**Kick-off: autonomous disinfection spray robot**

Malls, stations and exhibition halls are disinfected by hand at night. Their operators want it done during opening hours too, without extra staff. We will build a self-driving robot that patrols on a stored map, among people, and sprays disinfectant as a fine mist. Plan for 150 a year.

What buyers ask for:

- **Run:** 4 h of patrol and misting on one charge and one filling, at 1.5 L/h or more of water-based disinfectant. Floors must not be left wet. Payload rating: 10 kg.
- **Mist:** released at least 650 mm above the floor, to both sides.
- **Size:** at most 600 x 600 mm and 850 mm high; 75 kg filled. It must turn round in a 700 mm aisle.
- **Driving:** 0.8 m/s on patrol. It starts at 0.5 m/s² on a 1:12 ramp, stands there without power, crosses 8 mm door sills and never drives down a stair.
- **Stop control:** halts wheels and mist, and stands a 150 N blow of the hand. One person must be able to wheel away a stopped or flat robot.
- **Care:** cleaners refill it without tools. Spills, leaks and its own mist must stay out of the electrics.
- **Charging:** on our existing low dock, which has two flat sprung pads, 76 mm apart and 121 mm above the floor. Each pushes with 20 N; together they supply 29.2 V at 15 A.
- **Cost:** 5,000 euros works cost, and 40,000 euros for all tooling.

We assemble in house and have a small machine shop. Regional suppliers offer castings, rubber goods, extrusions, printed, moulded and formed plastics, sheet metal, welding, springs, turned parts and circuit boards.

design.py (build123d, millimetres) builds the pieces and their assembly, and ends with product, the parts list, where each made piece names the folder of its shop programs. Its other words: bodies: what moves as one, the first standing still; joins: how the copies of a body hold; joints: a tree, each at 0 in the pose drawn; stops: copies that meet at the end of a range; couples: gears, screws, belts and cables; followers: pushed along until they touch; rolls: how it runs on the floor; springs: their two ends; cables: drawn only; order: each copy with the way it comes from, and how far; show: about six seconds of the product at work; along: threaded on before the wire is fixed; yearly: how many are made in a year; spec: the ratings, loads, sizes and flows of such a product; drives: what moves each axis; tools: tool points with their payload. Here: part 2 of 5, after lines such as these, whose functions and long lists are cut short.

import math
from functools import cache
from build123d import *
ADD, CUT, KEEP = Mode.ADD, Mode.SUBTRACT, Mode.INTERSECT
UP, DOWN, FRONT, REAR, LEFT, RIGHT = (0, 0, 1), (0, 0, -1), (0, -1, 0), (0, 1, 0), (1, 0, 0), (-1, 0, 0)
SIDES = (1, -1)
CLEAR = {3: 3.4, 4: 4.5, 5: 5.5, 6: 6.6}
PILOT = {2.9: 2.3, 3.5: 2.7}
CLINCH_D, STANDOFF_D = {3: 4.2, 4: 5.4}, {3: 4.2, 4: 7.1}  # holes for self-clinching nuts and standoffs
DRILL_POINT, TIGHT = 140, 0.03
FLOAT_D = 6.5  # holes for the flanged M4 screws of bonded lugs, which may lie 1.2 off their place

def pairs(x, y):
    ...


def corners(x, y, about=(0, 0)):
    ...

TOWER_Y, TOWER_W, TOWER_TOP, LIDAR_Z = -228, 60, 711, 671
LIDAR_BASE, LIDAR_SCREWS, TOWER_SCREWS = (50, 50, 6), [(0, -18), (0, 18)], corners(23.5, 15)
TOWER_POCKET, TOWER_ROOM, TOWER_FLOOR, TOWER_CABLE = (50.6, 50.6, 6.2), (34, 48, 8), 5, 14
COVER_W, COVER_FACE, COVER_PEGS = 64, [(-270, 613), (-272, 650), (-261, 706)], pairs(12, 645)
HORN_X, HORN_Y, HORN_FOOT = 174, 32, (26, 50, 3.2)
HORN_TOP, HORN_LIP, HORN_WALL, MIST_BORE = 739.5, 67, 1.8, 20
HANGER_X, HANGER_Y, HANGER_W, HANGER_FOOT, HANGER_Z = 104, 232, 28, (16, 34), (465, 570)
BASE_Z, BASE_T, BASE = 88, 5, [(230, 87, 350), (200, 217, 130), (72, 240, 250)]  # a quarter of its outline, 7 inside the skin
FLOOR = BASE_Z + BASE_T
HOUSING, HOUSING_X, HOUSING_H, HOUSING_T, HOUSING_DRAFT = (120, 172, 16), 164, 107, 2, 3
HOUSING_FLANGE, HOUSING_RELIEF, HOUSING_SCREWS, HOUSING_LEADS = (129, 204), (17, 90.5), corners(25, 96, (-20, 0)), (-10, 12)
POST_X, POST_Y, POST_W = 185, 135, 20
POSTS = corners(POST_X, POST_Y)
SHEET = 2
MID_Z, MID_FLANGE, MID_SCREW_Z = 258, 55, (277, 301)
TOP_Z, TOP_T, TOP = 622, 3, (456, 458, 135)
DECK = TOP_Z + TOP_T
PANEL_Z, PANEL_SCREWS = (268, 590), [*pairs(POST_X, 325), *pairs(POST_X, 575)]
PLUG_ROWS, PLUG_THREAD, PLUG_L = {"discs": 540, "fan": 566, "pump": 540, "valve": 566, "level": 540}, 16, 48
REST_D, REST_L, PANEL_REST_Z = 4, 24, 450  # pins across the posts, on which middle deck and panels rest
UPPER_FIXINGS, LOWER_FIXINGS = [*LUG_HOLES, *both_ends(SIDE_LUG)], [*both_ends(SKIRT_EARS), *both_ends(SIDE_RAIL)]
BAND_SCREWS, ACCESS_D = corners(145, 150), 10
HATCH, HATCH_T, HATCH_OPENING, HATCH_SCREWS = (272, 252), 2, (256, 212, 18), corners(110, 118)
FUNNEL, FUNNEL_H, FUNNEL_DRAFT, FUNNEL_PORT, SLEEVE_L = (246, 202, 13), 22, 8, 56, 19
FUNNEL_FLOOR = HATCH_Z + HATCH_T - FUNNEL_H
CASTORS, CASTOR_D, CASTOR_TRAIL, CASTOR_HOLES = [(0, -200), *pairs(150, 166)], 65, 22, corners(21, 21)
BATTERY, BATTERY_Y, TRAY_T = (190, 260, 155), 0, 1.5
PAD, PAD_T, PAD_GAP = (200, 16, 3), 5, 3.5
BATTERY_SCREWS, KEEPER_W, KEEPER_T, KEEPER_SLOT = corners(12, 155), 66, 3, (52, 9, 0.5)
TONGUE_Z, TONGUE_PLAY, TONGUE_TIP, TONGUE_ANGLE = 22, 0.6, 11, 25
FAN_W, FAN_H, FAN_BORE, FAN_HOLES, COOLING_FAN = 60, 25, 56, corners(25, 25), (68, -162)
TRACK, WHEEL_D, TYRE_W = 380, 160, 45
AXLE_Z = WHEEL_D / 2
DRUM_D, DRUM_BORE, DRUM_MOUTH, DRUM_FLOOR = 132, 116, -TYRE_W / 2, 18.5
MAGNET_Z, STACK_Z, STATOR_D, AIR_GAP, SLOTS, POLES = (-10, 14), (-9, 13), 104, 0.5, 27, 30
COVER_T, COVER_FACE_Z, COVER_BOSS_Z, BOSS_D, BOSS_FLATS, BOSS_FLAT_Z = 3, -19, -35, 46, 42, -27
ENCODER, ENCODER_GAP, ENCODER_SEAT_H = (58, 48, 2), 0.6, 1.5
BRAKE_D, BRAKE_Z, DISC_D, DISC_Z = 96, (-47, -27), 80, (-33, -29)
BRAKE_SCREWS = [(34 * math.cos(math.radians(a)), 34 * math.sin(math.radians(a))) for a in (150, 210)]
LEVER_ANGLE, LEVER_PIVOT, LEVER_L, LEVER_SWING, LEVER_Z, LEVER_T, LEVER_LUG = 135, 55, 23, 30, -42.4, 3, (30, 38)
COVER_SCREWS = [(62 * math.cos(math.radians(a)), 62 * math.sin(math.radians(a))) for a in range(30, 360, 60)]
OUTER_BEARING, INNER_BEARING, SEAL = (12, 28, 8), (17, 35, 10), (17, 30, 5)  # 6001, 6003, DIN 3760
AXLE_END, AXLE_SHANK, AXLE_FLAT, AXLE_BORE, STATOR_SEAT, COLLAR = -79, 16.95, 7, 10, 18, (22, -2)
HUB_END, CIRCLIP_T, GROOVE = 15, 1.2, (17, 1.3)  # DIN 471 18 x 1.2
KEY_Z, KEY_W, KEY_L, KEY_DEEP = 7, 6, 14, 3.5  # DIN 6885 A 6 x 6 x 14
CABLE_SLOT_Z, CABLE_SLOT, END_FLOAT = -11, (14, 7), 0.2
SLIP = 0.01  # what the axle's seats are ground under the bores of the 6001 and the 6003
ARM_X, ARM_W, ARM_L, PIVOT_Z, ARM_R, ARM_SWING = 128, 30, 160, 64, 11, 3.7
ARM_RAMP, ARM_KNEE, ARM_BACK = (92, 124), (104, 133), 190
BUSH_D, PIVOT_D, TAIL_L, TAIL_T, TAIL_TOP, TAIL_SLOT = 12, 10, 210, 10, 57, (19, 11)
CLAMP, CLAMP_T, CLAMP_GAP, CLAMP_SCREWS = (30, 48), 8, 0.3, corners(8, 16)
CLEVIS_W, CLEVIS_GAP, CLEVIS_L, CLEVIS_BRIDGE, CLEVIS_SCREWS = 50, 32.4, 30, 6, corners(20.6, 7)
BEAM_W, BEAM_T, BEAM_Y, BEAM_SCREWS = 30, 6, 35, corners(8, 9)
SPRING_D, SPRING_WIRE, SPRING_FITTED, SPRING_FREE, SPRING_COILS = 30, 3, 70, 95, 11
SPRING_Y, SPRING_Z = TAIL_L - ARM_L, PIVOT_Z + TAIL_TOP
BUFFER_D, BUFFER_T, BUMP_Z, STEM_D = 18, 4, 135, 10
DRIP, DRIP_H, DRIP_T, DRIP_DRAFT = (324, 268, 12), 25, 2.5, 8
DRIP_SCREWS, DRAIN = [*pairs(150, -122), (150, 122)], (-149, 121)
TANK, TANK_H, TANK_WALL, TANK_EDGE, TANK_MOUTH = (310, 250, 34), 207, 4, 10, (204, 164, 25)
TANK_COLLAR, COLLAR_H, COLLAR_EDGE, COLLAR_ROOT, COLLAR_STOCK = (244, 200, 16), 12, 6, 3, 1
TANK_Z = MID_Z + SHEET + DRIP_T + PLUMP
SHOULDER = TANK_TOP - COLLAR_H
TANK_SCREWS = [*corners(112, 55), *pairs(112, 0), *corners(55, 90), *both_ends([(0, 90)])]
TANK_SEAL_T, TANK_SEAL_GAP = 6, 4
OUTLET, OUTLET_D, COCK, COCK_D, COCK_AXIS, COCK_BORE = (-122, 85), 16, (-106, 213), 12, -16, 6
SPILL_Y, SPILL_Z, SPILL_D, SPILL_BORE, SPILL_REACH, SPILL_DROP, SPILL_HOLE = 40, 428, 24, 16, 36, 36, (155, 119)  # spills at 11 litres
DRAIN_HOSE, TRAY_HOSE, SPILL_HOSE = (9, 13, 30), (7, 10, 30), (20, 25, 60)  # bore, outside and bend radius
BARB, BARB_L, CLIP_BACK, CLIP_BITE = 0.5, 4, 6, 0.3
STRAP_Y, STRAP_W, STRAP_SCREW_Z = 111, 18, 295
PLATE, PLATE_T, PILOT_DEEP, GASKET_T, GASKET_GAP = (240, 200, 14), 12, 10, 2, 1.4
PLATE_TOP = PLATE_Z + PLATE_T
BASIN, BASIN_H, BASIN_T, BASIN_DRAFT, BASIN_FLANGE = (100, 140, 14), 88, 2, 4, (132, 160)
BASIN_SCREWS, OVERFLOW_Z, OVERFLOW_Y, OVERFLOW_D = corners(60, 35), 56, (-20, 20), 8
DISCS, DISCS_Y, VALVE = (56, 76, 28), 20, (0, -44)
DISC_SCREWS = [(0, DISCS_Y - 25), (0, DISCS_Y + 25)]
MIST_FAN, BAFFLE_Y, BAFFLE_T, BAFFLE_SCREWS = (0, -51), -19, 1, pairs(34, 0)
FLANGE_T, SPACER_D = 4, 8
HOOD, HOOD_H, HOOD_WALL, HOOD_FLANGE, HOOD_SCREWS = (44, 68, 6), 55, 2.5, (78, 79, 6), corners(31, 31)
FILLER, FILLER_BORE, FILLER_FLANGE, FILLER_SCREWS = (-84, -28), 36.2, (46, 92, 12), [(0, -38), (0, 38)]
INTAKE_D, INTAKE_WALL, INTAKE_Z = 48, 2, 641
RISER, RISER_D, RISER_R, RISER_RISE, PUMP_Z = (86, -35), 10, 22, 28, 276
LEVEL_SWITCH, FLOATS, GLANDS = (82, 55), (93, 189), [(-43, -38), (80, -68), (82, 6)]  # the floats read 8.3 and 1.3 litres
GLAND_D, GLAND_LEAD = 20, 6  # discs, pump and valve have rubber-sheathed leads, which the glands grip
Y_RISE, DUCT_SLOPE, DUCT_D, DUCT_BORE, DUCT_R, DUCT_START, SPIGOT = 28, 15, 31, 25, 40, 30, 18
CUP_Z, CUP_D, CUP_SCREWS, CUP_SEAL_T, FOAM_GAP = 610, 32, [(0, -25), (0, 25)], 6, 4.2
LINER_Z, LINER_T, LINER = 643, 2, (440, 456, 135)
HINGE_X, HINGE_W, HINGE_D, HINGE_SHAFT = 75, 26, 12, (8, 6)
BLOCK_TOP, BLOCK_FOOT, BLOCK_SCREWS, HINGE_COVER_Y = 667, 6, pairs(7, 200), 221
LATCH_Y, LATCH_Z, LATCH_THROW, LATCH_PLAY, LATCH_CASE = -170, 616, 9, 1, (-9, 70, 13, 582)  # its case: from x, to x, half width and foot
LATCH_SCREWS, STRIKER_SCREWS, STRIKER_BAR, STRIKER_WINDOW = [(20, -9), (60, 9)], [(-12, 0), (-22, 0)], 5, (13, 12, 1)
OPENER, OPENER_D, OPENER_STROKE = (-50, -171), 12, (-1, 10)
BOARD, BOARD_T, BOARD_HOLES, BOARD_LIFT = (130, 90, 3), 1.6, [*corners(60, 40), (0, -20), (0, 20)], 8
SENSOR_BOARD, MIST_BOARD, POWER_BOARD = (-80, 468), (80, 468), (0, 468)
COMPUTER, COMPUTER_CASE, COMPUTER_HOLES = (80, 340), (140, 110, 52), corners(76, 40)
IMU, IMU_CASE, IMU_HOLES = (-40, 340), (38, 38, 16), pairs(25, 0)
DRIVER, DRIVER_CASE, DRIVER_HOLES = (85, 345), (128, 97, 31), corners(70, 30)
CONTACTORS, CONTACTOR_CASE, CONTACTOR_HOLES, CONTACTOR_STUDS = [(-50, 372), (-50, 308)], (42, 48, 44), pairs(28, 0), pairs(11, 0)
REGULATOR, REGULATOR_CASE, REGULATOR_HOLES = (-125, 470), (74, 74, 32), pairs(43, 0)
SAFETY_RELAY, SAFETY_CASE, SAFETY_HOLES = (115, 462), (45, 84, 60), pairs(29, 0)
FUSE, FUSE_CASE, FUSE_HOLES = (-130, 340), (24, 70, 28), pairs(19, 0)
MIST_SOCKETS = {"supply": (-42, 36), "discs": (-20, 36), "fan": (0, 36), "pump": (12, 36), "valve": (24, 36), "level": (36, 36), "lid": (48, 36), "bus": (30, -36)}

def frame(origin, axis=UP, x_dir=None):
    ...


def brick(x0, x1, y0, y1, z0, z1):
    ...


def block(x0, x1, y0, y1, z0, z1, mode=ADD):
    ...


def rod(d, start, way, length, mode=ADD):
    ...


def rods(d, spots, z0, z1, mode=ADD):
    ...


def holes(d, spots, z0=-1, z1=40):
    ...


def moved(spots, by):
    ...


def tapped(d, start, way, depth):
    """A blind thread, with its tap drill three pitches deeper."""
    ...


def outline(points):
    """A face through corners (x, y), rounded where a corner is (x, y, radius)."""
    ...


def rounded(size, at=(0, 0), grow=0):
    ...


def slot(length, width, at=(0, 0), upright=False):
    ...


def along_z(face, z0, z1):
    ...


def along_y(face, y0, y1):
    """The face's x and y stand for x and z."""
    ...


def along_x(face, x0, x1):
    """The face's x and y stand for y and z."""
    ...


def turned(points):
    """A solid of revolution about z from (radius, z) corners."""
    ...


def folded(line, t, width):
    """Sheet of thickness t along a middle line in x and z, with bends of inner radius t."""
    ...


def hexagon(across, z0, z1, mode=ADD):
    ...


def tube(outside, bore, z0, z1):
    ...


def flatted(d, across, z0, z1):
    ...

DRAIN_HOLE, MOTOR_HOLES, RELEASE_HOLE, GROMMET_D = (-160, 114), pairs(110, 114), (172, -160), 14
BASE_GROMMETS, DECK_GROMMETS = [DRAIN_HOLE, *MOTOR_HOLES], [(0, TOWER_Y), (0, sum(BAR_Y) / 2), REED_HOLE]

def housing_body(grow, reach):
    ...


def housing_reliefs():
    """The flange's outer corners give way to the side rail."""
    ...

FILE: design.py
def make_wheel_housing():
    """Drawn mouth up. It shuts wheel, brake and spring out of the body."""
    with BuildPart() as part:
        add(housing_body(HOUSING_T, HOUSING_FLANGE))
        add(housing_body(0, (240, 240)), mode=CUT)
        add([along_z(face, HOUSING_H - HOUSING_T, HOUSING_H) for face in housing_reliefs()], mode=CUT)
        holes(CLEAR[4] + 0.5, HOUSING_SCREWS, HOUSING_H - 5, HOUSING_H)
        holes(GROMMET_D, [HOUSING_LEADS], -5, 1)
    return part.part


# 20 x 20 profile with four slots of 6
POST_SIDE = [(-10, 10, 1.5), (-3.1, 10), (-3.1, 8.2), (-5.5, 8.2), (-5.5, 6.7), (-2.8, 4), (2.8, 4), (5.5, 6.7), (5.5, 8.2), (3.1, 8.2), (3.1, 10)]
POST_SECTION = [(x * c + y * s, y * c - x * s, *r) for c, s in ((1, 0), (0, 1), (-1, 0), (0, -1)) for x, y, *r in POST_SIDE]
POST_L, POST_BORE, POST_THREAD = TOP_Z - FLOOR, 4.2, 16
POST_CROSS_HOLES = [((-POST_W / 2, 0, MID_Z - REST_D / 2 - FLOOR), LEFT), ((0, -POST_W / 2, PANEL_REST_Z - FLOOR), REAR)]


def make_post():
    with BuildPart() as part:
        add(along_z(outline(POST_SECTION), 0, POST_L))
        holes(POST_BORE, [(0, 0)], 0, POST_L)
        holes(5, [(0, 0)], 0, POST_THREAD)
        holes(5, [(0, 0)], POST_L - POST_THREAD, POST_L)
        for start, way in POST_CROSS_HOLES:
            rod(REST_D, start, way, POST_W, CUT)
    return part.part


INSIDE = POST_X - POST_W / 2
MID_LINE = [(SHEET / 2 - INSIDE, MID_FLANGE), (SHEET / 2 - INSIDE, SHEET / 2), (INSIDE - SHEET / 2, SHEET / 2), (INSIDE - SHEET / 2, MID_FLANGE)]


def make_middle_deck():
    with BuildPart() as part:
        add(folded(MID_LINE, SHEET, 2 * POST_Y + POST_W - 2))
        holes(CLINCH_D[4], DRIP_SCREWS)
        holes(8.5, [DRAIN])
        holes(OUTLET_D + 18, [OUTLET])
        for s in SIDES:
            rod(CLINCH_D[4], (-200, s * STRAP_Y, STRAP_SCREW_Z - MID_Z), LEFT, 400, CUT)
            for z in MID_SCREW_Z:
                rod(CLEAR[4] + 0.5, (-200, s * POST_Y, z - MID_Z), LEFT, 400, CUT)
    return part.part


HANGER_HOLES = [(s * HANGER_X, HANGER_Y - back) for s in SIDES for back in HANGER_FOOT]
TOWER_HOLES = moved(TOWER_SCREWS, (0, TOWER_Y))
BLOCK_HOLES = [spot for s in SIDES for spot in moved(BLOCK_SCREWS, (s * HINGE_X, 0))]
CUP_HOLES = [spot for s in SIDES for spot in moved(CUP_SCREWS, (s * HORN_X, HORN_Y))]


def make_top_deck():
    with BuildPart() as part:
        add(along_z(rounded(TOP), 0, TOP_T))
        add(along_z(rounded((TOWER_W, 60, 4), (0, TOWER_Y + 7)), 0, TOP_T))
        add([along_z(face, 0, TOP_T) for face in (rounded(HATCH_OPENING), rounded((12, 32, 3), (0, LATCH_Y)))], mode=CUT)
        holes(CLEAR[5], POSTS)
        holes(CLEAR[4], TOWER_HOLES)
        holes(CLEAR[4] + 0.5, [*CUP_HOLES, *HANGER_HOLES])
        holes(FLOAT_D, UPPER_FIXINGS)
        holes(OPENER_D + 0.5, [OPENER])
        holes(CLEAR[3], moved(LATCH_SCREWS, (0, LATCH_Y)))
        holes(CUP_D + 1, pairs(HORN_X, HORN_Y))
        holes(GROMMET_D, DECK_GROMMETS)
        holes(STANDOFF_D[4], [*BAND_SCREWS, *HATCH_SCREWS])
        holes(CLINCH_D[4], BLOCK_HOLES)
    return part.part


def hatch_body(grow, reach):
    return pan(FUNNEL, FUNNEL_H, FUNNEL_DRAFT, HATCH_T, grow, reach)


def make_service_hatch():
    """A funnel, sealed on filler neck and air intake: what is spilt runs into the tank. Once its ducts and five plugs are off, the mist plate lifts out under it."""
    with BuildPart() as part:
        add(hatch_body(HATCH_T, HATCH))
        add(hatch_body(0, (320, 320)), mode=CUT)
        holes(FUNNEL_PORT, [FILLER, MIST_FAN], -5, 1)
        holes(CLEAR[4] + 0.5, HATCH_SCREWS, FUNNEL_H - 5, FUNNEL_H)
    return part.part


def make_funnel_seal():
    """z = 0 is the hatch's underside. Its lip slides on filler neck or air intake, so the tank may stand 5 higher or lower, and 1.5 aside."""
    r, bore, lip = FUNNEL_PORT / 2, INTAKE_D / 2 + 1.5, INTAKE_D / 2 - 0.5
    with BuildPart() as part:
        add(turned([(bore, HATCH_T + 1), (r + 2.5, HATCH_T + 1), (r + 2.5, HATCH_T), (r, HATCH_T), (r, 0), (r + 0.8, 0), (r + 0.8, -0.5), (bore + 2, -2.5), (bore + 2, 6 - SLEEVE_L),
                    (lip + 2.5, -SLEEVE_L), (lip + 1, -SLEEVE_L), (lip, 1 - SLEEVE_L), (lip, 3 - SLEEVE_L), (bore, 8 - SLEEVE_L)]))
    return part.part


FRONT_NUTS = [*moved(COMPUTER_HOLES, COMPUTER), *moved(IMU_HOLES, IMU)]
REAR_NUTS = [*moved(DRIVER_HOLES, DRIVER), *(spot for at in CONTACTORS for spot in moved(CONTACTOR_HOLES, at)), *moved(FUSE_HOLES, FUSE),
             *moved(REGULATOR_HOLES, REGULATOR), *moved(SAFETY_HOLES, SAFETY_RELAY)]
FRONT_STANDOFFS = [*moved(BOARD_HOLES, SENSOR_BOARD), *moved(BOARD_HOLES, MIST_BOARD)]
REAR_STANDOFFS = moved(BOARD_HOLES, POWER_BOARD)
PLUG_SPOTS = {name: (MIST_BOARD[0] + MIST_SOCKETS[name][0], z) for name, z in PLUG_ROWS.items()}


def panel(nuts, standoffs):
    with BuildPart() as part:
        add(along_z(rounded((2 * POST_X + POST_W, PANEL_Z[1] - PANEL_Z[0], 6), (0, sum(PANEL_Z) / 2)), 0, SHEET))
        holes(CLEAR[4] + 0.5, PANEL_SCREWS)
        add([along_z(slot(REST_D + 2, REST_D + 0.4, at), 0, SHEET) for at in pairs(POST_X, PANEL_REST_Z)], mode=CUT)
        holes(CLINCH_D[4], nuts)
        holes(STANDOFF_D[3], standoffs)
    return part.part


def make_front_panel():
    with BuildPart() as part:
        add(panel(FRONT_NUTS, FRONT_STANDOFFS))
        holes(PLUG_THREAD + 0.2, PLUG_SPOTS.values())
    return part.part


def make_rear_panel():
    return panel(REAR_NUTS, REAR_STANDOFFS)


TRAY_X, HOOP_Y, HOOP_Z = BATTERY[0] / 2 + 2 * TRAY_T, BATTERY[1] / 2 + 1.5, BATTERY[2] + PAD_GAP + SHEET / 2
BATTERY_TRAY_LINE = [(-TRAY_X, 35), (-TRAY_X, TRAY_T / 2), (TRAY_X, TRAY_T / 2), (TRAY_X, 35)]
TONGUE_END = (-HOOP_Y - 15 - TONGUE_TIP * math.cos(math.radians(TONGUE_ANGLE)), TONGUE_Z - TONGUE_TIP * math.sin(math.radians(TONGUE_ANGLE)))
BATTERY_STRAP_LINE = [TONGUE_END, (-HOOP_Y - 15, TONGUE_Z), (-HOOP_Y, TONGUE_Z), (-HOOP_Y, HOOP_Z), (HOOP_Y, HOOP_Z), (HOOP_Y, SHEET / 2), (165, SHEET / 2)]
KEEPER_Y, HOOP_W = -HOOP_Y - 1.5 * SHEET - KEEPER_T / 2, 44
KEEPER_LINE = [(KEEPER_Y - 28, KEEPER_T / 2), (KEEPER_Y, KEEPER_T / 2), (KEEPER_Y, TONGUE_Z + 10)]


def make_battery_tray():
    with BuildPart() as part:
        add(folded(BATTERY_TRAY_LINE, TRAY_T, BATTERY[1]))
        add(along_z(rounded((KEEPER_W, 330, 4)), 0, TRAY_T))
        holes(CLEAR[5], BATTERY_SCREWS)
    return part.part


def make_battery_strap():
    """x points rearward. Its tongue ramps down into the keeper and squeezes the pad; with its two screws out, it draws the battery out at the rear."""
    with BuildPart() as part:
        add(folded(BATTERY_STRAP_LINE, SHEET, HOOP_W))
        holes(CLEAR[5] + 0.5, [(y, x) for x, y in BATTERY_SCREWS[2:]])
    return part.part


def make_battery_keeper():
    with BuildPart() as part:
        add(folded(KEEPER_LINE, KEEPER_T, KEEPER_W))
        add(along_x(rounded(KEEPER_SLOT, (0, TONGUE_Z + SHEET / 2 + TONGUE_PLAY - KEEPER_SLOT[1] / 2)), KEEPER_Y - 5, KEEPER_Y + 5), mode=CUT)
        holes(CLEAR[5] + 0.5, [(y, x) for x, y in BATTERY_SCREWS[:2]])
    return part.part


def make_strap_pad():
    with BuildPart() as part:
        add(along_z(rounded(PAD), 0, PAD_T))
    return part.part


def make_lidar_bracket():
    h = TOWER_TOP - DECK
    with BuildPart() as part:
        add(along_z(rounded((TOWER_W, TOWER_W, 3)), 0, h))
        add(along_z(rounded(TOWER_POCKET), LIDAR_Z - DECK, h), mode=CUT)
        add(along_z(rounded(TOWER_ROOM), 0, LIDAR_Z - DECK - TOWER_FLOOR), mode=CUT)
        holes(TOWER_CABLE, [(0, 0)], 0, h)
        holes(CLEAR[3], LIDAR_SCREWS, 0, h)
        for x, y in TOWER_SCREWS:
            tapped(4, (x, y, 0), UP, 9)
        for x, z in COVER_PEGS:
            rod(4, (x, -TOWER_W / 2, z - DECK), REAR, 12, CUT)
    return part.part


# ---------------------------------------------------------------- hub motor and suspension
# In a wheel's own frame z points outward and x down.
LEAD_IN = 0.5
DRUM_SEAT, COVER_SEAT = ((bearing[1] - TIGHT / 2) / 2 for bearing in (OUTER_BEARING, INNER_BEARING))  # N7
NOSE_SEAT, TAIL_SEAT = ((bearing[0] - SLIP) / 2 for bearing in (OUTER_BEARING, INNER_BEARING))
DRUM_TOP, NOSE_Z = DRUM_FLOOR + OUTER_BEARING[2], DRUM_FLOOR - END_FLOAT
DRUM_INSIDE = [(DRUM_BORE / 2 + LEAD_IN, DRUM_MOUTH), (DRUM_BORE / 2, DRUM_MOUTH + LEAD_IN), (DRUM_BORE / 2, MAGNET_Z[1]), (54, MAGNET_Z[1]), (54, DRUM_FLOOR),
               (DRUM_SEAT + LEAD_IN, DRUM_FLOOR), (DRUM_SEAT, DRUM_FLOOR + LEAD_IN), (DRUM_SEAT, DRUM_TOP), (11, DRUM_TOP), (11, DRUM_TOP + 1), (0, DRUM_TOP + 1)]
DRUM_OUTSIDE = [(DRUM_D / 2 - 1, DRUM_MOUTH), (DRUM_D / 2, DRUM_MOUTH + 1), (DRUM_D / 2, TYRE_W / 2), (69, TYRE_W / 2)]
DRUM_BACK = [(0, 30), (22, 30), (27.5, 24.5), (68.5, 24.5), (69, 24)]
COVER_OUTSIDE = [(BOSS_D / 2 - 1, COVER_BOSS_Z), (BOSS_D / 2, COVER_BOSS_Z + 1), (BOSS_D / 2, DRUM_MOUTH - COVER_T), (68.5, DRUM_MOUTH - COVER_T), (69, DRUM_MOUTH - COVER_T + 0.5)]
COVER_TOP, ENCODER_SEAT = COVER_FACE_Z + ENCODER_SEAT_H, ENCODER[1] / 2 - TIGHT
COVER_SPIGOT = [(ENCODER_SEAT - LEAD_IN, COVER_TOP), (ENCODER_SEAT, COVER_TOP - LEAD_IN), (ENCODER_SEAT, COVER_FACE_Z),
                (57.45, COVER_FACE_Z), (57.95, COVER_FACE_Z - LEAD_IN), (57.95, DRUM_MOUTH), (69, DRUM_MOUTH)]
COVER_SEAT_Z = COVER_FACE_Z - INNER_BEARING[2]
COVER_INSIDE = [(COVER_SEAT + LEAD_IN, COVER_TOP), (COVER_SEAT, COVER_TOP - LEAD_IN), (COVER_SEAT, COVER_SEAT_Z), (SEAL[1] / 2, COVER_SEAT_Z), (SEAL[1] / 2, COVER_BOSS_Z)]
AXLE_NOSE = [(NOSE_SEAT - LEAD_IN, DRUM_TOP), (NOSE_SEAT, DRUM_TOP - LEAD_IN), (NOSE_SEAT, NOSE_Z), (STATOR_SEAT / 2 - LEAD_IN, NOSE_Z), (STATOR_SEAT / 2, NOSE_Z - LEAD_IN),
    (STATOR_SEAT / 2, COLLAR[1]), (COLLAR[0] / 2, COLLAR[1])]
AXLE_TAIL = [(AXLE_SHANK / 2 - 1, AXLE_END), (AXLE_SHANK / 2, AXLE_END + 1), (AXLE_SHANK / 2, COVER_BOSS_Z - 1), (TAIL_SEAT, COVER_BOSS_Z), (TAIL_SEAT, COVER_FACE_Z),
    (COLLAR[0] / 2, COVER_FACE_Z)]
AXLE_BORE_END, FLAT_END = -6, BRAKE_Z[0] + 0.5


def make_drum():
    with BuildPart() as part:
        add(turned([*DRUM_INSIDE[::-1], *DRUM_OUTSIDE, *DRUM_BACK[::-1]]))
        for x, y in COVER_SCREWS:
            tapped(4, (x, y, DRUM_MOUTH), UP, 9)
    return part.part


def make_motor_cover():
    """A spigot centres the encoder's ring, and two flats on the boss drive the brake's disc."""
    with BuildPart() as part:
        add(turned([*COVER_INSIDE, *COVER_OUTSIDE, *COVER_SPIGOT[::-1]]))
        holes(CLEAR[4], COVER_SCREWS, -40, 0)
        for s in SIDES:
            block(-BOSS_D / 2, BOSS_D / 2, s * BOSS_D / 2 - (BOSS_D - BOSS_FLATS) / 2, s * BOSS_D / 2 + (BOSS_D - BOSS_FLATS) / 2, COVER_BOSS_Z, BOSS_FLAT_Z, CUT)
    return part.part


LEVER_FRAME, LEVER_EYE = Rot(0, 0, LEVER_ANGLE), LEVER_PIVOT + LEVER_L
LEVER_AT, WIRE_Z = LEVER_FRAME * Pos(0, LEVER_PIVOT, LEVER_Z) * Rot(0, 0, LEVER_SWING / 2), LEVER_Z + LEVER_T + 1.5


def make_brake():
    """An ear on its case carries the hand release's lever, and a lug for its Bowden cable."""
    # Its springs, armature and coil, and the ramps by which the lever lifts the armature, lie in the case
    (near, far), under = LEVER_LUG, LEVER_Z - 0.1
    ear = outline([(-10, 44), (-10, LEVER_PIVOT + 7, 6), (near, LEVER_EYE + 5), (far, LEVER_EYE + 5), (far, 26)])
    (z0, z1), pilot, mouth, slit = BRAKE_Z, INNER_BEARING[0] / 2 + 0.03, BOSS_D / 2 + 1, DISC_D / 2 + 1
    with BuildPart() as part:
        add(turned([(pilot, z0), (BRAKE_D / 2, z0), (BRAKE_D / 2, z1), (mouth, z1), (mouth, DISC_Z[1] + 0.1), (slit, DISC_Z[1] + 0.1), (slit, DISC_Z[0] - 0.1),
                    (mouth, DISC_Z[0] - 0.1), (mouth, COVER_BOSS_Z - 1), (pilot, COVER_BOSS_Z - 1)]))
        holes(4, BRAKE_SCREWS, z0, z0 + 7)
        add(LEVER_FRAME * along_z(ear, under - LEVER_T, under))
        add(LEVER_FRAME * brick(near, far, LEVER_EYE - 5, LEVER_EYE + 5, under, WIRE_Z + 4.5))
        add(LEVER_FRAME * Solid.make_cylinder(1, far - near, Plane((near, LEVER_EYE, WIRE_Z), z_dir=LEFT)), mode=CUT)
        add(LEVER_AT * turned([(0, -1), (3, -1), (3, LEVER_T + 0.1), (4.5, LEVER_T + 0.1), (4.5, LEVER_T + 2), (0, LEVER_T + 2)]))
    return part.part


def make_brake_lever():
    with BuildPart() as part:
        add(along_z(slot(LEVER_L + 12, 12, (0, LEVER_L / 2), upright=True), 0, LEVER_T))
        holes(6.1, [(0, 0)])
        rods(5, [(0, LEVER_L)], LEVER_T, LEVER_T + 3)
    return part.part


def make_brake_disc():
    with BuildPart() as part:
        rods(DISC_D, [(0, 0)], *DISC_Z)
        add(flatted(BOSS_D + 0.1, BOSS_FLATS + 0.1, *DISC_Z), mode=CUT)
    return part.part


def make_circlip():
    with BuildPart() as part:
        rods(23, [(0, 0)], 0, CIRCLIP_T)
        rods(4.5, [(-11, s * 3.5) for s in SIDES], 0, CIRCLIP_T)
        holes(2, [(-11, s * 3.5) for s in SIDES])
        holes(GROOVE[0], [(0, 0)])
        block(-15, 0, -1, 1, 0, CIRCLIP_T, CUT)
    return part.part


def make_axle():
    """The inner rings stand still under the load, so they slide on their greased seats; the collar and the nose's shoulder locate the wheel."""
    point = AXLE_BORE / 2 / math.tan(math.radians(DRILL_POINT / 2))
    with BuildPart() as part:
        add(turned([(0, DRUM_TOP), *AXLE_NOSE, *AXLE_TAIL[::-1], (AXLE_BORE / 2, AXLE_END), (AXLE_BORE / 2, AXLE_BORE_END), (0, AXLE_BORE_END + point)]))
        block(AXLE_FLAT, 12, -12, 12, AXLE_END, FLAT_END, CUT)
        add(tube(COLLAR[0], GROOVE[0], HUB_END, HUB_END + GROOVE[1]), mode=CUT)
        add(along_x(slot(KEY_L, KEY_W, (0, KEY_Z), upright=True), STATOR_SEAT / 2 - KEY_DEEP, 12), mode=CUT)
        add(along_x(slot(*CABLE_SLOT, (0, CABLE_SLOT_Z), upright=True), 0, 12), mode=CUT)
    return part.part


def make_stator_key():
    with BuildPart() as part:
        add(along_x(slot(KEY_L, KEY_W, (0, KEY_Z), upright=True), STATOR_SEAT / 2 - KEY_DEEP, STATOR_SEAT / 2 - KEY_DEEP + KEY_W))
    return part.part

def make_stator():
    r, (z0, z1) = STATOR_D / 2, STACK_Z
    with BuildPart() as part:
        add(turned([(STATOR_SEAT / 2, COLLAR[1]), (16, COLLAR[1]), (16, 0), (30, 0), (30, z0), (36, z0), (36, z1), (30, z1), (30, 4), (16, 4),
                    (16, HUB_END), (STATOR_SEAT / 2, HUB_END)]))
        tooth = along_z(outline([(35, -2), (49.5, -2), (49.5, -4.8), (r - 0.25, -4.8), (r, 0), (r - 0.25, 4.8), (49.5, 4.8), (49.5, 2), (35, 2)]), z0, z1)
        coil = along_x(rounded((8, z1 - z0 + 8, 3.5), (0, (z0 + z1) / 2)), 37, 48.5)
        add([Rot(0, 0, 360 * k / SLOTS) * (tooth + coil) for k in range(SLOTS)])
        block(0, STATOR_SEAT / 2 + 2.8, -KEY_W / 2, KEY_W / 2, -5, 20, CUT)
    return part.part


def make_hall_board():
    """Three Hall sensors and the encoder's read head, on the coil heads."""
    z = STACK_Z[0] - 4
    with BuildPart() as part:
        add(Rot(0, 0, 140) * Solid.revolve(Plane.XZ * outline([(22, z - 1.6), (47, z - 1.6), (47, z), (22, z)]), 80, Axis.Z))
        add([Rot(0, 0, a) * brick(43, 46, -2, 2, z - 3, z - 1) for a in (160, 180, 200)])
        block(-30, -24, -3, 3, COVER_FACE_Z + ENCODER[2] + ENCODER_GAP, z - 1)
    return part.part


def make_magnet_ring():
    r = STATOR_D / 2 + AIR_GAP
    with BuildPart() as part:
        add(tube(DRUM_BORE - 0.06, 2 * r + 5, *MAGNET_Z))
        add([Rot(0, 0, 360 * k / POLES) * brick(r, r + 3, -5, 5, *MAGNET_Z) for k in range(POLES)])
    return part.part


def make_tyre():
    r, h = WHEEL_D / 2, TYRE_W / 2
    grooves = [corner for z in (-9, 0, 9) for corner in ((r, z - 1), (r - 2, z - 1), (r - 2, z + 1), (r, z + 1))]
    with BuildPart() as part:
        add(turned([(DRUM_D / 2, -h), (r, -h, 7), *grooves, (r, h, 7), (DRUM_D / 2, h)]))
    return part.part


BELLY = AXLE_Z - PIVOT_Z - AXLE_FLAT + CLAMP_GAP
TAIL_END = TAIL_L + 18
ARM_BRAKE_HOLES = [(ARM_L + y, AXLE_Z - PIVOT_Z - x) for x, y in BRAKE_SCREWS]
ARM_BEAM_HOLES = moved(BEAM_SCREWS, (0, BEAM_Y))
BEAM_L, BEAM_HOLES = 2 * ARM_X + ARM_W, [spot for at in pairs(ARM_X, 0) for spot in moved(BEAM_SCREWS, at)]
BEAM_ACCESS = moved(BEAM_HOLES, (0, BEAM_Y - ARM_L))


def arm_profile():
    """Seen along the pivot, which is its origin: the nose lies under the base, and the tail over it."""
    r, axle, under = INNER_BEARING[0] / 2, AXLE_Z - PIVOT_Z, TAIL_TOP - TAIL_T
    return outline([(-ARM_R, ARM_R, ARM_R), (ARM_RAMP[0], ARM_R, 10), (ARM_RAMP[1], TAIL_TOP, 10), (TAIL_END, TAIL_TOP, 3), (TAIL_END, under, 3), (ARM_BACK, under, 8),
                    (ARM_BACK, BELLY, 3), (ARM_L + r, BELLY), (ARM_L + r, axle + r, r), (ARM_L - r, axle + r, r), (ARM_L - r, BELLY), (ARM_KNEE[1], BELLY, 8),
                    (ARM_KNEE[0], -ARM_R, 20), (-ARM_R, -ARM_R, ARM_R)])


def make_suspension_arm():
    with BuildPart() as part:
        add(along_x(arm_profile(), -ARM_W / 2, ARM_W / 2))
        rod(BUSH_D, (-20, 0, 0), LEFT, 40, CUT)
        for s in SIDES:
            add(frame((s * ARM_W / 2, 0, 0), (-s, 0, 0)) * turned([(0, 0), (BUSH_D / 2 + LEAD_IN, 0), (0, BUSH_D / 2 + LEAD_IN)]), mode=CUT)
        add(along_z(slot(*TAIL_SLOT, (0, TAIL_L), upright=True), TAIL_TOP - TAIL_T, TAIL_TOP), mode=CUT)
        for x, y in ARM_BEAM_HOLES:
            tapped(5, (x, y, ARM_R), DOWN, 12)
        for y, z in ARM_BRAKE_HOLES:
            rod(CLEAR[4], (-20, y, z), LEFT, 40, CUT)
        for x, y in moved(CLAMP_SCREWS, (0, ARM_L)):
            tapped(6, (x, y, BELLY), UP, 14)
    return part.part


def make_twist_beam():
    """Joins the arms: the wheels rise freely together, but hold the body against rolling with 65 N m a degree."""
    with BuildPart() as part:
        Box(BEAM_L, BEAM_W, BEAM_T, align=(Align.CENTER, Align.CENTER, Align.MIN))
        holes(CLEAR[5], BEAM_HOLES)
    return part.part


def make_axle_clamp():
    with BuildPart() as part:
        Box(*CLAMP, CLAMP_T, align=(Align.CENTER, Align.CENTER, Align.MIN))
        holes(CLEAR[6], CLAMP_SCREWS)
    return part.part


def clevis_profile():
    """Seen along the arm, with the pivot as its origin."""
    w, g, top = CLEVIS_W / 2, CLEVIS_GAP / 2, BASE_Z - PIVOT_Z
    return outline([(-w, top), (w, top), (w, -ARM_R, 2), (g, -ARM_R, 2), (g, top - CLEVIS_BRIDGE, 6.5), (-g, top - CLEVIS_BRIDGE, 6.5), (-g, -ARM_R, 2), (-w, -ARM_R, 2)])


def make_clevis():
    with BuildPart() as part:
        add(along_y(clevis_profile(), -CLEVIS_L / 2, CLEVIS_L / 2))
        rod(PIVOT_D, (-30, 0, 0), LEFT, 60, CUT)
        add(frame((-CLEVIS_W / 2, 0, 0), LEFT) * turned([(0, 0), (PIVOT_D / 2 + LEAD_IN, 0), (0, PIVOT_D / 2 + LEAD_IN)]), mode=CUT)
        for x, y in CLEVIS_SCREWS:
            tapped(5, (x, y, BASE_Z - PIVOT_Z), DOWN, 13)
    return part.part


CAP_Z, SHOULDER_Z, SPRING_PILOT = SPRING_Z + SPRING_FITTED - FLOOR, BUMP_Z + BUFFER_T - FLOOR, SPRING_D / 2 - SPRING_WIRE - 0.5
SPRING_POST = [(STEM_D / 2 - LEAD_IN, 0), (STEM_D / 2, LEAD_IN), (STEM_D / 2, SHOULDER_Z), (BUFFER_D / 2 - LEAD_IN, SHOULDER_Z), (BUFFER_D / 2, SHOULDER_Z + LEAD_IN),
               (BUFFER_D / 2, CAP_Z - 8), (SPRING_PILOT, CAP_Z - 5), (SPRING_PILOT, CAP_Z), (SPRING_D / 2 + 0.5, CAP_Z), (SPRING_D / 2 + 0.5, CAP_Z + 4)]


def make_spring_post():
    with BuildPart() as part:
        add(turned([(0, 0), *SPRING_POST, (0, CAP_Z + 4)]))
        tapped(6, (0, 0, 0), UP, 13)
    return part.part


def make_spring():
    return tube(SPRING_D, SPRING_D - 2 * SPRING_WIRE, 0, SPRING_FITTED)


def make_buffer():
    return tube(BUFFER_D, STEM_D, 0, BUFFER_T)


def make_pivot_bush():
    bore, seat = PIVOT_D / 2 + 0.02, BUSH_D / 2 + TIGHT
    with BuildPart() as part:
        add(turned([(bore, 1), (9, 1), (9, 0), (seat, 0), (seat, -11), (bore, -11)]))
    return part.part


def make_pivot_bolt():
    with BuildPart() as part:
        add(turned([(0, 7), (8, 7), (8, 0), (4.985, 0), (4.985, 0.1 - CLEVIS_W), (4, 0.1 - CLEVIS_W), (4, -CLEVIS_W - 13), (0, -CLEVIS_W - 13)]))
        hexagon(5, 3, 7, CUT)
    return part.part


def make_castor_plate():
    with BuildPart() as part:
        add(along_z(rounded((56, 56, 6)), BASE_Z - 3, BASE_Z))
        add(turned([(0, 86), (20, 86), (20, 80), (5, 80), (5, 74.9), (8, 74.9), (8, 72), (0, 72)]))
        holes(CLEAR[5], CASTOR_HOLES, 80, 90)
    return part.part


def make_castor_fork():
    axle = CASTOR_D / 2
    with BuildPart() as part:
        add(tube(42, 10.1, 75, 79.95))
        for s in SIDES:
            add(along_x(outline([(-14, 76), (14, 76), (CASTOR_TRAIL + 11, axle - 8, 7), (CASTOR_TRAIL - 6, axle - 8, 7)]), s * 12.5, s * 15))
        rod(8, (-17, CASTOR_TRAIL, axle), LEFT, 34)
    return part.part


def make_castor_wheel():
    r = CASTOR_D / 2
    with BuildPart() as part:
        add(turned([(4.03, -12.4), (9, -12.4), (9, -7), (r - 9, -7), (r - 9, -11), (r, -11, 5), (r, 11, 5), (r - 9, 11), (r - 9, 7), (9, 7), (9, 12.4), (4.03, 12.4)]))
    return part.part


# ---------------------------------------------------------------- mist unit
def dish(size, depth, draft, radius, grow=0):
    """A drafted pan with a rounded foot: size is its mouth at z = depth, and its floor lies at z = -grow."""
    with BuildPart() as part:
        lean = math.tan(math.radians(draft))
        loft([Pos(0, 0, z) * rounded(size, grow=grow - (depth - z) * lean) for z in (-grow, depth)])
        fillet(part.faces().sort_by(Axis.Z)[0].edges(), radius + grow)
    return part.part


def make_drip_tray():
    with BuildPart() as part:
        add(dish(DRIP, DRIP_H, DRIP_DRAFT, 3, DRIP_T))
        add(dish(DRIP, DRIP_H, DRIP_DRAFT, 3), mode=CUT)
        holes(CLEAR[4], DRIP_SCREWS, -5, 1)
        holes(8.5, [DRAIN], -5, 1)
        holes(OUTLET_D + 1, [OUTLET], -5, 1)
    return part.part


def tank_body(inset=0):
    """As moulded, with stock on top of its collar."""
    shoulder = TANK_H - COLLAR_H - inset
    with BuildPart() as part:
        add(along_z(rounded(TANK, grow=-inset), inset, shoulder))
        fillet(part.edges().filter_by(Plane.XY), TANK_EDGE - inset)
        add(along_z(rounded(TANK_COLLAR, grow=-inset), shoulder, TANK_H + COLLAR_STOCK - inset))
        fillet(part.faces().sort_by(Axis.Z)[-1].edges(), COLLAR_EDGE - inset)
        fillet(part.faces().filter_by_position(Axis.Z, shoulder - 0.01, shoulder + 0.01)[0].inner_wires()[0].edges(), COLLAR_ROOT + inset)
    return part.part


def make_tank():
    """A raised collar stiffens the mouth, and is faced flat for the gasket."""
    with BuildPart() as part:
        add(tank_body())
        add(tank_body(TANK_WALL), mode=CUT)
        add(along_z(rounded(TANK), TANK_H, TANK_H + 10), mode=CUT)
        add(along_z(rounded(TANK_MOUTH), TANK_H - 10, TANK_H), mode=CUT)
        holes(6, TANK_SCREWS, TANK_H - 5, TANK_H)
        holes(OUTLET_D + 0.5, [OUTLET], 0, 10)
        rod(SPILL_D + 0.5, (TANK[0] / 2, SPILL_Y, SPILL_Z - TANK_Z), RIGHT, 10, CUT)
    return part.part


def tail(size, root, tip):
    """The side line of a barbed tail for a hose, from its root to its tip."""
    r, barb = size[0] / 2, tip - math.copysign(BARB_L, tip - root)
    return [(r, root), (r, barb), (r + BARB, barb), (r - 0.3, tip)]


def make_tank_outlet():
    """z = 0 is the tank's floor."""
    with BuildPart() as part:
        add(turned([(3.5, 1.5), (13, 1.5), (13, 0), (OUTLET_D / 2, 0), (OUTLET_D / 2, -15), *tail(DRAIN_HOSE, -15, -32), (3.5, -32)]))
    return part.part


def make_overflow_elbow():
    """z points out of the tank's wall, and x down."""
    with BuildPart() as part:
        rods(SPILL_D, [(0, 0)], -12, SPILL_REACH + SPILL_D / 2)
        rods(SPILL_D + 10, [(0, 0)], 0, 3)
        add(frame((0, 0, SPILL_REACH), LEFT) * turned([(0, 0), *tail(SPILL_HOSE, 0, SPILL_DROP), (0, SPILL_DROP)]))
        holes(SPILL_BORE, [(0, 0)], -12, SPILL_REACH + SPILL_BORE / 2 + 1)
        rod(SPILL_BORE, (0, 0, SPILL_REACH), LEFT, SPILL_DROP, CUT)
    return part.part


def make_duckbill():
    """Sits in the base like a grommet. Its lips pass the overflow, and keep the fan's air in the tank."""
    # A rigid sleeve in its tail bears the clip, and is drawn in one with it
    r, bore = SPILL_D / 2, SPILL_BORE / 2
    with BuildPart() as part:
        add(turned([(0, -18), (r - 1, -18), (r - 1, -2.5), (r + 0.8, -0.5), (r + 0.8, 0), (r, 0), (r, BASE_T), (r + 3, BASE_T), (r + 3, BASE_T + 3),
                    *tail(SPILL_HOSE, BASE_T + 3, BASE_T + 22), (0, BASE_T + 22)]))
        add([along_y(outline([(s * 1.5, -18), (s * r, -18), (s * r, -3)]), -r, r) for s in SIDES], mode=CUT)
        add(Solid.make_cylinder(bore, 50, Plane((0, 0, -20))) & along_y(outline([(-0.25, -18), (0.25, -18), (r, -1), (r, 30), (-r, 30), (-r, -1)]), -r, r), mode=CUT)
    return part.part


COCK_FRAME = frame((0, 0, COCK_AXIS), REAR, LEFT)


def make_drain_cock():
    """z = 0 is the underside of the base."""
    with BuildPart() as part:
        add(along_z(rounded((18, 18, 3)), COCK_AXIS - 11, 0))
        add(turned([(0, 24), *tail(DRAIN_HOSE, 8, 24)[::-1], (COCK_D / 2, 8), (COCK_D / 2, 0), (5, 0), (5, COCK_AXIS - 18), (0, COCK_AXIS - 18)]))
        add(COCK_FRAME * turned([(0, -7), (7.05, -7), (7.05, -5), (6.05, -5), (6.05, 9), (0, 9)]), mode=CUT)
        holes(COCK_BORE, [(0, 0)], -40, 24)
    return part.part


def make_drain_lever():
    """With the cock's plug, drawn shut."""
    with BuildPart() as part:
        add(turned([(0, -6.95), (7, -6.95), (7, -5.05), (6, -5.05), (6, 10), (0, 10)]))
        add(along_z(slot(38, 12, (13, 0)), 10, 14))
        rod(COCK_BORE, (-7, 0, 0), LEFT, 14, CUT)
    return part.part


# The hoses' corners: from the tank to its cock, from the drip tray out through the base, and from the overflow to the duckbill
DRAIN_RUN = [(*OUTLET, TANK_Z + TANK_WALL - 16), (*OUTLET, 215), (-126, 130, 192), (*COCK, 150), (*COCK, BASE_Z + 9)]
TRAY_RUN = [(*DRAIN, TANK_Z - 11), (*DRAIN, 205), (*DRAIN_HOLE, 140), (*DRAIN_HOLE, 74)]
SPILL_X = TANK[0] / 2 + SPILL_REACH
SPILL_RUN = [(SPILL_X, SPILL_Y, SPILL_Z - 18), (SPILL_X, SPILL_Y, 350), (SPILL_X, 98, 245), (*SPILL_HOLE, 160), (*SPILL_HOLE, FLOOR + 4)]


def hose(size, run):
    with BuildPart() as part:
        with BuildLine():
            FilletPolyline(*run, radius=size[2])
        with BuildSketch(Plane(run[0], z_dir=DOWN)):
            Circle(size[1] / 2)
            Circle(size[0] / 2, mode=CUT)
        sweep()
    return part.part


def gasket(size, opening, spots, d=SPACER_D + 0.5, t=GASKET_T):
    """Its holes pass the spacers that set its squeeze."""
    with BuildPart() as part:
        add(along_z(rounded(size), 0, t))
        add(along_z(opening, 0, t), mode=CUT)
        holes(d, spots)
    return part.part


def make_tank_gasket():
    return gasket(PLATE, rounded(TANK_MOUTH), TANK_SCREWS, 9.5, TANK_SEAL_T)


def make_hood_gasket():
    return gasket(HOOD_FLANGE, rounded(HOOD), HOOD_SCREWS)


def make_neck_gasket():
    return gasket(FILLER_FLANGE, Face(Wire.make_circle(FILLER_BORE / 2)), FILLER_SCREWS)


STRAP_X, STRAP_TOP = INSIDE + SHEET / 2, SHOULDER + PAD_GAP + SHEET / 2
TANK_STRAP_LINE = [(-STRAP_X, STRAP_SCREW_Z - 10), (-STRAP_X, STRAP_TOP), (STRAP_X, STRAP_TOP), (STRAP_X, STRAP_SCREW_Z - 10)]


def make_tank_strap():
    with BuildPart() as part:
        add(folded(TANK_STRAP_LINE, SHEET, STRAP_W))
        rod(CLEAR[4] + 0.5, (-200, 0, STRAP_SCREW_Z), LEFT, 400, CUT)
    return part.part


RISER_RETURN = (RISER[0] - 2 * RISER_R, RISER[1])
PORT_SCREWS = [*moved(HOOD_SCREWS, (0, DISCS_Y)), *moved(FILLER_SCREWS, FILLER)]
UPPER_PILOTS, LOWER_PILOTS = [*moved(FAN_HOLES, MIST_FAN), *PORT_SCREWS], [*BASIN_SCREWS, *BAFFLE_SCREWS]
PLATE_PORTS = [(FAN_BORE - 2, MIST_FAN), (FILLER_BORE, FILLER)]
PLATE_TAPS = [(16, 1.5, [RISER, RISER_RETURN]), (GLAND_D, 1.5, GLANDS), (10, 1, [LEVEL_SWITCH])]


def make_mist_plate():
    """Its pilot holes are blind, so that none leads out of the tank."""
    with BuildPart() as part:
        add(along_z(rounded(PLATE), 0, PLATE_T))
        add(along_z(rounded(HOOD, (0, DISCS_Y)), 0, PLATE_T), mode=CUT)
        holes(CLEAR[4] + 0.5, TANK_SCREWS)
        holes(PILOT[3.5], UPPER_PILOTS, PLATE_T - PILOT_DEEP, PLATE_T)
        holes(PILOT[3.5], LOWER_PILOTS, 0, PILOT_DEEP)
        for d, spot in PLATE_PORTS:
            holes(d, [spot])
        for d, _, spots in PLATE_TAPS:
            holes(d, spots)
    return part.part


def pan(size, depth, draft, t, grow, reach):
    """A dish of wall t with its flange, grown outward from its wetted face."""
    with BuildPart() as part:
        add(dish(size, depth, draft, 5, grow))
        block(-reach[0] / 2, reach[0] / 2, -reach[1] / 2, reach[1] / 2, depth - grow, depth + 10)
        under_flange = part.edges().filter_by_position(Axis.Z, depth - grow - 0.01, depth - grow + 0.01)
        root = [e for e in under_flange if abs(e.center().X) < size[0] / 2 + t + 1 and abs(e.center().Y) < size[1] / 2 + t + 1]
        fillet(root, 2 * t - grow)
    return part.part


def basin_body(grow, reach):
    return pan(BASIN, BASIN_H, BASIN_DRAFT, BASIN_T, grow, reach)


def make_basin():
    with BuildPart() as part:
        add(basin_body(BASIN_T, BASIN_FLANGE))
        add(basin_body(0, (200, 200)), mode=CUT)
        holes(4, BASIN_SCREWS, BASIN_H - 5, BASIN_H)
        holes(CLEAR[4], DISC_SCREWS, -5, 1)
        holes(10.5, [VALVE], -5, 1)
        for y in OVERFLOW_Y:
            rod(OVERFLOW_D, (-30, y, OVERFLOW_Z + OVERFLOW_D / 2), RIGHT, 25, CUT)
    return part.part


BAFFLE_LINE = [(25, -BAFFLE_T / 2), (0, -BAFFLE_T / 2), (0, -16)]


def make_baffle():
    """Turns the fan's air down onto the liquid; its foot straddles the hood's opening."""
    with BuildPart() as part:
        add(folded(BAFFLE_LINE, BAFFLE_T, 84))
        add(along_z(rounded((30, HOOD[0] + 2, 3), (20, 0)), -2, 1), mode=CUT)
        holes(4, [(y - BAFFLE_Y, x) for x, y in BAFFLE_SCREWS], -2, 1)
    return part.part


RISER_L, RISER_DROP = PLATE_TOP + RISER_RISE - PUMP_Z - 30, RISER_RISE + PLATE_T + 12


def make_riser():
    """From the pump up through the plate, and back down over the basin."""
    with BuildPart() as part:
        with BuildLine(Plane.XZ):
            Line((0, 0), (0, RISER_L))
            ThreePointArc((0, RISER_L), (-RISER_R, RISER_L + RISER_R), (-2 * RISER_R, RISER_L))
            Line((-2 * RISER_R, RISER_L), (-2 * RISER_R, RISER_L - RISER_DROP))
        with BuildSketch():
            Circle(RISER_D / 2)
            Circle(RISER_D / 2 - 1, mode=CUT)
        sweep()
    return part.part


DUCT_WAY = Vector(math.cos(math.radians(DUCT_SLOPE)), 0, math.sin(math.radians(DUCT_SLOPE)))
Y_CENTRE = Vector(0, HORN_Y, PLATE_TOP + Y_RISE)


def flange(size, spots):
    """Stands on spacers, over its gasket."""
    with BuildPart() as part:
        add(along_z(rounded(size), GASKET_GAP, GASKET_GAP + FLANGE_T))
        rods(SPACER_D, spots, 0, GASKET_GAP)
        holes(4, spots)
    return part.part


def make_y_piece():
    """A hood over the discs' fountains: drops fall back, and the fog leaves by two spigots."""
    centre, ways = (0, HORN_Y - DISCS_Y, Y_RISE), [(s * DUCT_WAY.X, 0, DUCT_WAY.Z) for s in SIDES]
    with BuildPart() as part:
        add(along_z(rounded(HOOD, grow=HOOD_WALL), GASKET_GAP, HOOD_H))
        fillet(part.faces().sort_by(Axis.Z)[-1].edges(), HOOD_WALL)
        add(flange(HOOD_FLANGE, HOOD_SCREWS))
        for way in ways:
            rod(DUCT_BORE, centre, way, DUCT_START + SPIGOT)
        add(along_z(rounded(HOOD), 0, HOOD_H - HOOD_WALL), mode=CUT)
        for way in ways:
            rod(MIST_BORE, centre, way, DUCT_START + SPIGOT, CUT)
    return part.part


def make_duct():
    knee = HORN_X * DUCT_WAY.Z / DUCT_WAY.X
    with BuildPart() as part:
        with BuildLine(Plane.XZ):
            FilletPolyline((DUCT_START * DUCT_WAY.X, DUCT_START * DUCT_WAY.Z), (HORN_X, knee), (HORN_X, CUP_Z - Y_CENTRE.Z), radius=DUCT_R)
        with BuildSketch(Plane(DUCT_WAY * DUCT_START, z_dir=DUCT_WAY)):
            Circle(DUCT_D / 2)
            Circle(DUCT_BORE / 2, mode=CUT)
        sweep()
    return part.part


def hose_clip(d, head=8):
    with BuildPart() as part:
        rods(d + 1.6, [(0, 0)], -4, 4)
        block(-head, head, d / 2, d / 2 + head, -4, 4)
        holes(d, [(0, 0)], -4, 4)
    return part.part


def make_outlet_cup():
    with BuildPart() as part:
        add(along_z(slot(62, 14, upright=True), CUP_Z, TOP_Z))
        add(turned([(0, CUP_Z - SPIGOT + 2), (DUCT_BORE / 2 - 1, CUP_Z - SPIGOT + 2), (DUCT_BORE / 2, CUP_Z - SPIGOT + 4), (DUCT_BORE / 2, CUP_Z),
                    (CUP_D / 2 + 3, CUP_Z), (CUP_D / 2 + 3, TOP_Z), (CUP_D / 2, TOP_Z), (CUP_D / 2, LINER_Z - FOAM_GAP), (0, LINER_Z - FOAM_GAP)]))
        holes(MIST_BORE, [(0, 0)], 580, 640)
        holes(PILOT[3.5], CUP_SCREWS, CUP_Z, TOP_Z)
    return part.part


def make_outlet_seal():
    return tube(CUP_D, MIST_BORE, 0, CUP_SEAL_T)


CAP_SEAT = FUNNEL_FLOOR - 6
NECK_L = CAP_SEAT - PLATE_TOP
CAP_R, CAP_H, CAP_WAIST, CAP_WAIST_Z = 23.5, 41, 12, (5, 32)
CAP_PLUG = [(17, -14), (17.8, -13), (17.8, -10), (15.5, -10), (15.5, -6), (17.8, -6), (17.8, 0)]


def make_filler_neck():
    r, land = FILLER_BORE / 2, INTAKE_D / 2
    with BuildPart() as part:
        add(flange(FILLER_FLANGE, FILLER_SCREWS))
        add(turned([(0, FLANGE_T), (r + 4.5, FLANGE_T), (r + 2.5, 2 * FLANGE_T), (r + 2.5, NECK_L - 30), (land, NECK_L - 25), (land, NECK_L - 2), (land - 1, NECK_L), (0, NECK_L)]))
        add(turned([(0, 0), (r, 0), (r, NECK_L - 2), (r + 1, NECK_L), (0, NECK_L)]), mode=CUT)
    return part.part


def make_filler_cap():
    """Two fingers hook under its head."""
    low, high = CAP_WAIST_Z
    with BuildPart() as part:
        add(turned([(0, CAP_PLUG[0][1]), *CAP_PLUG, (CAP_R, 0), (CAP_R, low), (CAP_WAIST, low), (CAP_WAIST, high), (CAP_R, high), (CAP_R, CAP_H - 1), (CAP_R - 1, CAP_H), (0, CAP_H)]))
    return part.part


def make_air_intake():
    """Stands on the mist fan and draws from under the lid, above the filler, so that the tank is never open to the electrics."""
    r, top = INTAKE_D / 2, INTAKE_Z - PLATE_TOP - FAN_H
    bore = r - INTAKE_WALL
    with BuildPart() as part:
        add(along_z(rounded((FAN_W, FAN_W, 5)), 0, FLANGE_T))
        add(turned([(0, FLANGE_T), (FAN_W / 2 - 0.2, FLANGE_T), (r, 25), (r, top, 1.5), (0, top)]))
        add(turned([(0, 0), (FAN_BORE / 2 - 0.2, 0), (FAN_BORE / 2 - 0.2, FLANGE_T), (bore, 25), (bore, top - INTAKE_WALL), (0, top - INTAKE_WALL)]), mode=CUT)
        add([along_z(slot(2 * math.sqrt((bore - 1) ** 2 - (6 * k) ** 2), 4, (0, 6 * k)), top - INTAKE_WALL, top) for k in range(-3, 4)], mode=CUT)
        holes(4, FAN_HOLES, 0, FLANGE_T)
    return part.part


def make_cap_ring():
    with BuildPart() as part:
        Torus(17, 1.5)
    return part.part


def make_disc_module():
    with BuildPart() as part:
        add(along_z(rounded((*DISCS[:2], 8), (0, DISCS_Y)), 0, DISCS[2]))
        holes(20, [(s * 13, DISCS_Y + 24 * k) for s in SIDES for k in (-1, 0, 1)], DISCS[2] - 6)
        holes(4, DISC_SCREWS, 0, 9)
    return part.part


def make_pump():
    with BuildPart() as part:
        add(along_z(rounded((30, 40, 8)), 0, 26))
        rods(16, [(0, 0)], 26, 42)
        rods(8, corners(9, 14), -5, 0)
        holes(RISER_D - 3 * TIGHT, [(0, 0)], 30, 42)
        holes(8, [(0, 0)], 0, 30)
    return part.part


def make_drain_valve():
    with BuildPart() as part:
        rods(10, [(0, 0)], 0, 9)
        add(along_z(rounded((24, 22, 4)), -30, 0))
        holes(4, [(0, 0)], -30, 9)
    return part.part


def make_level_switch():
    with BuildPart() as part:
        add(turned([(0, 16), (5, 16), (5, 0), (9, 0), (9, -4), (4, -4), (4, -204), (0, -204)]))
        add([turned([(0, 12 - z), (13, 12 - z, 4), (13, -12 - z, 4), (0, -12 - z)]) for z in FLOATS])
    return part.part


def gland(thread, across, bore):
    with BuildPart() as part:
        hexagon(across, 0, 4)
        add(turned([(0, -8), (thread / 2, -8), (thread / 2, 5), (across / 2, 5), (across / 2, 16), (thread / 2, 22), (0, 22)]))
        holes(bore, [(0, 0)], -8, 22)
    return part.part


def make_head_socket():
    """z = 0 is the panel's face on the hatch's side."""
    with BuildPart() as part:
        hexagon(19, 0, 4)
        add(turned([(0, -12), (PLUG_THREAD / 2, -12), (PLUG_THREAD / 2, 1), (7.5, 1), (7.5, 14), (6, 14), (6, 5), (0, 5)]))
    return part.part


def make_head_plug():
    # Its coupling nut is drawn in one with it
    with BuildPart() as part:
        add(turned([(0, 6), (6, 6), (6, 14), (7.5, 14), (7.5, PLUG_L - 10), (4, PLUG_L), (0, PLUG_L)]))
    return part.part
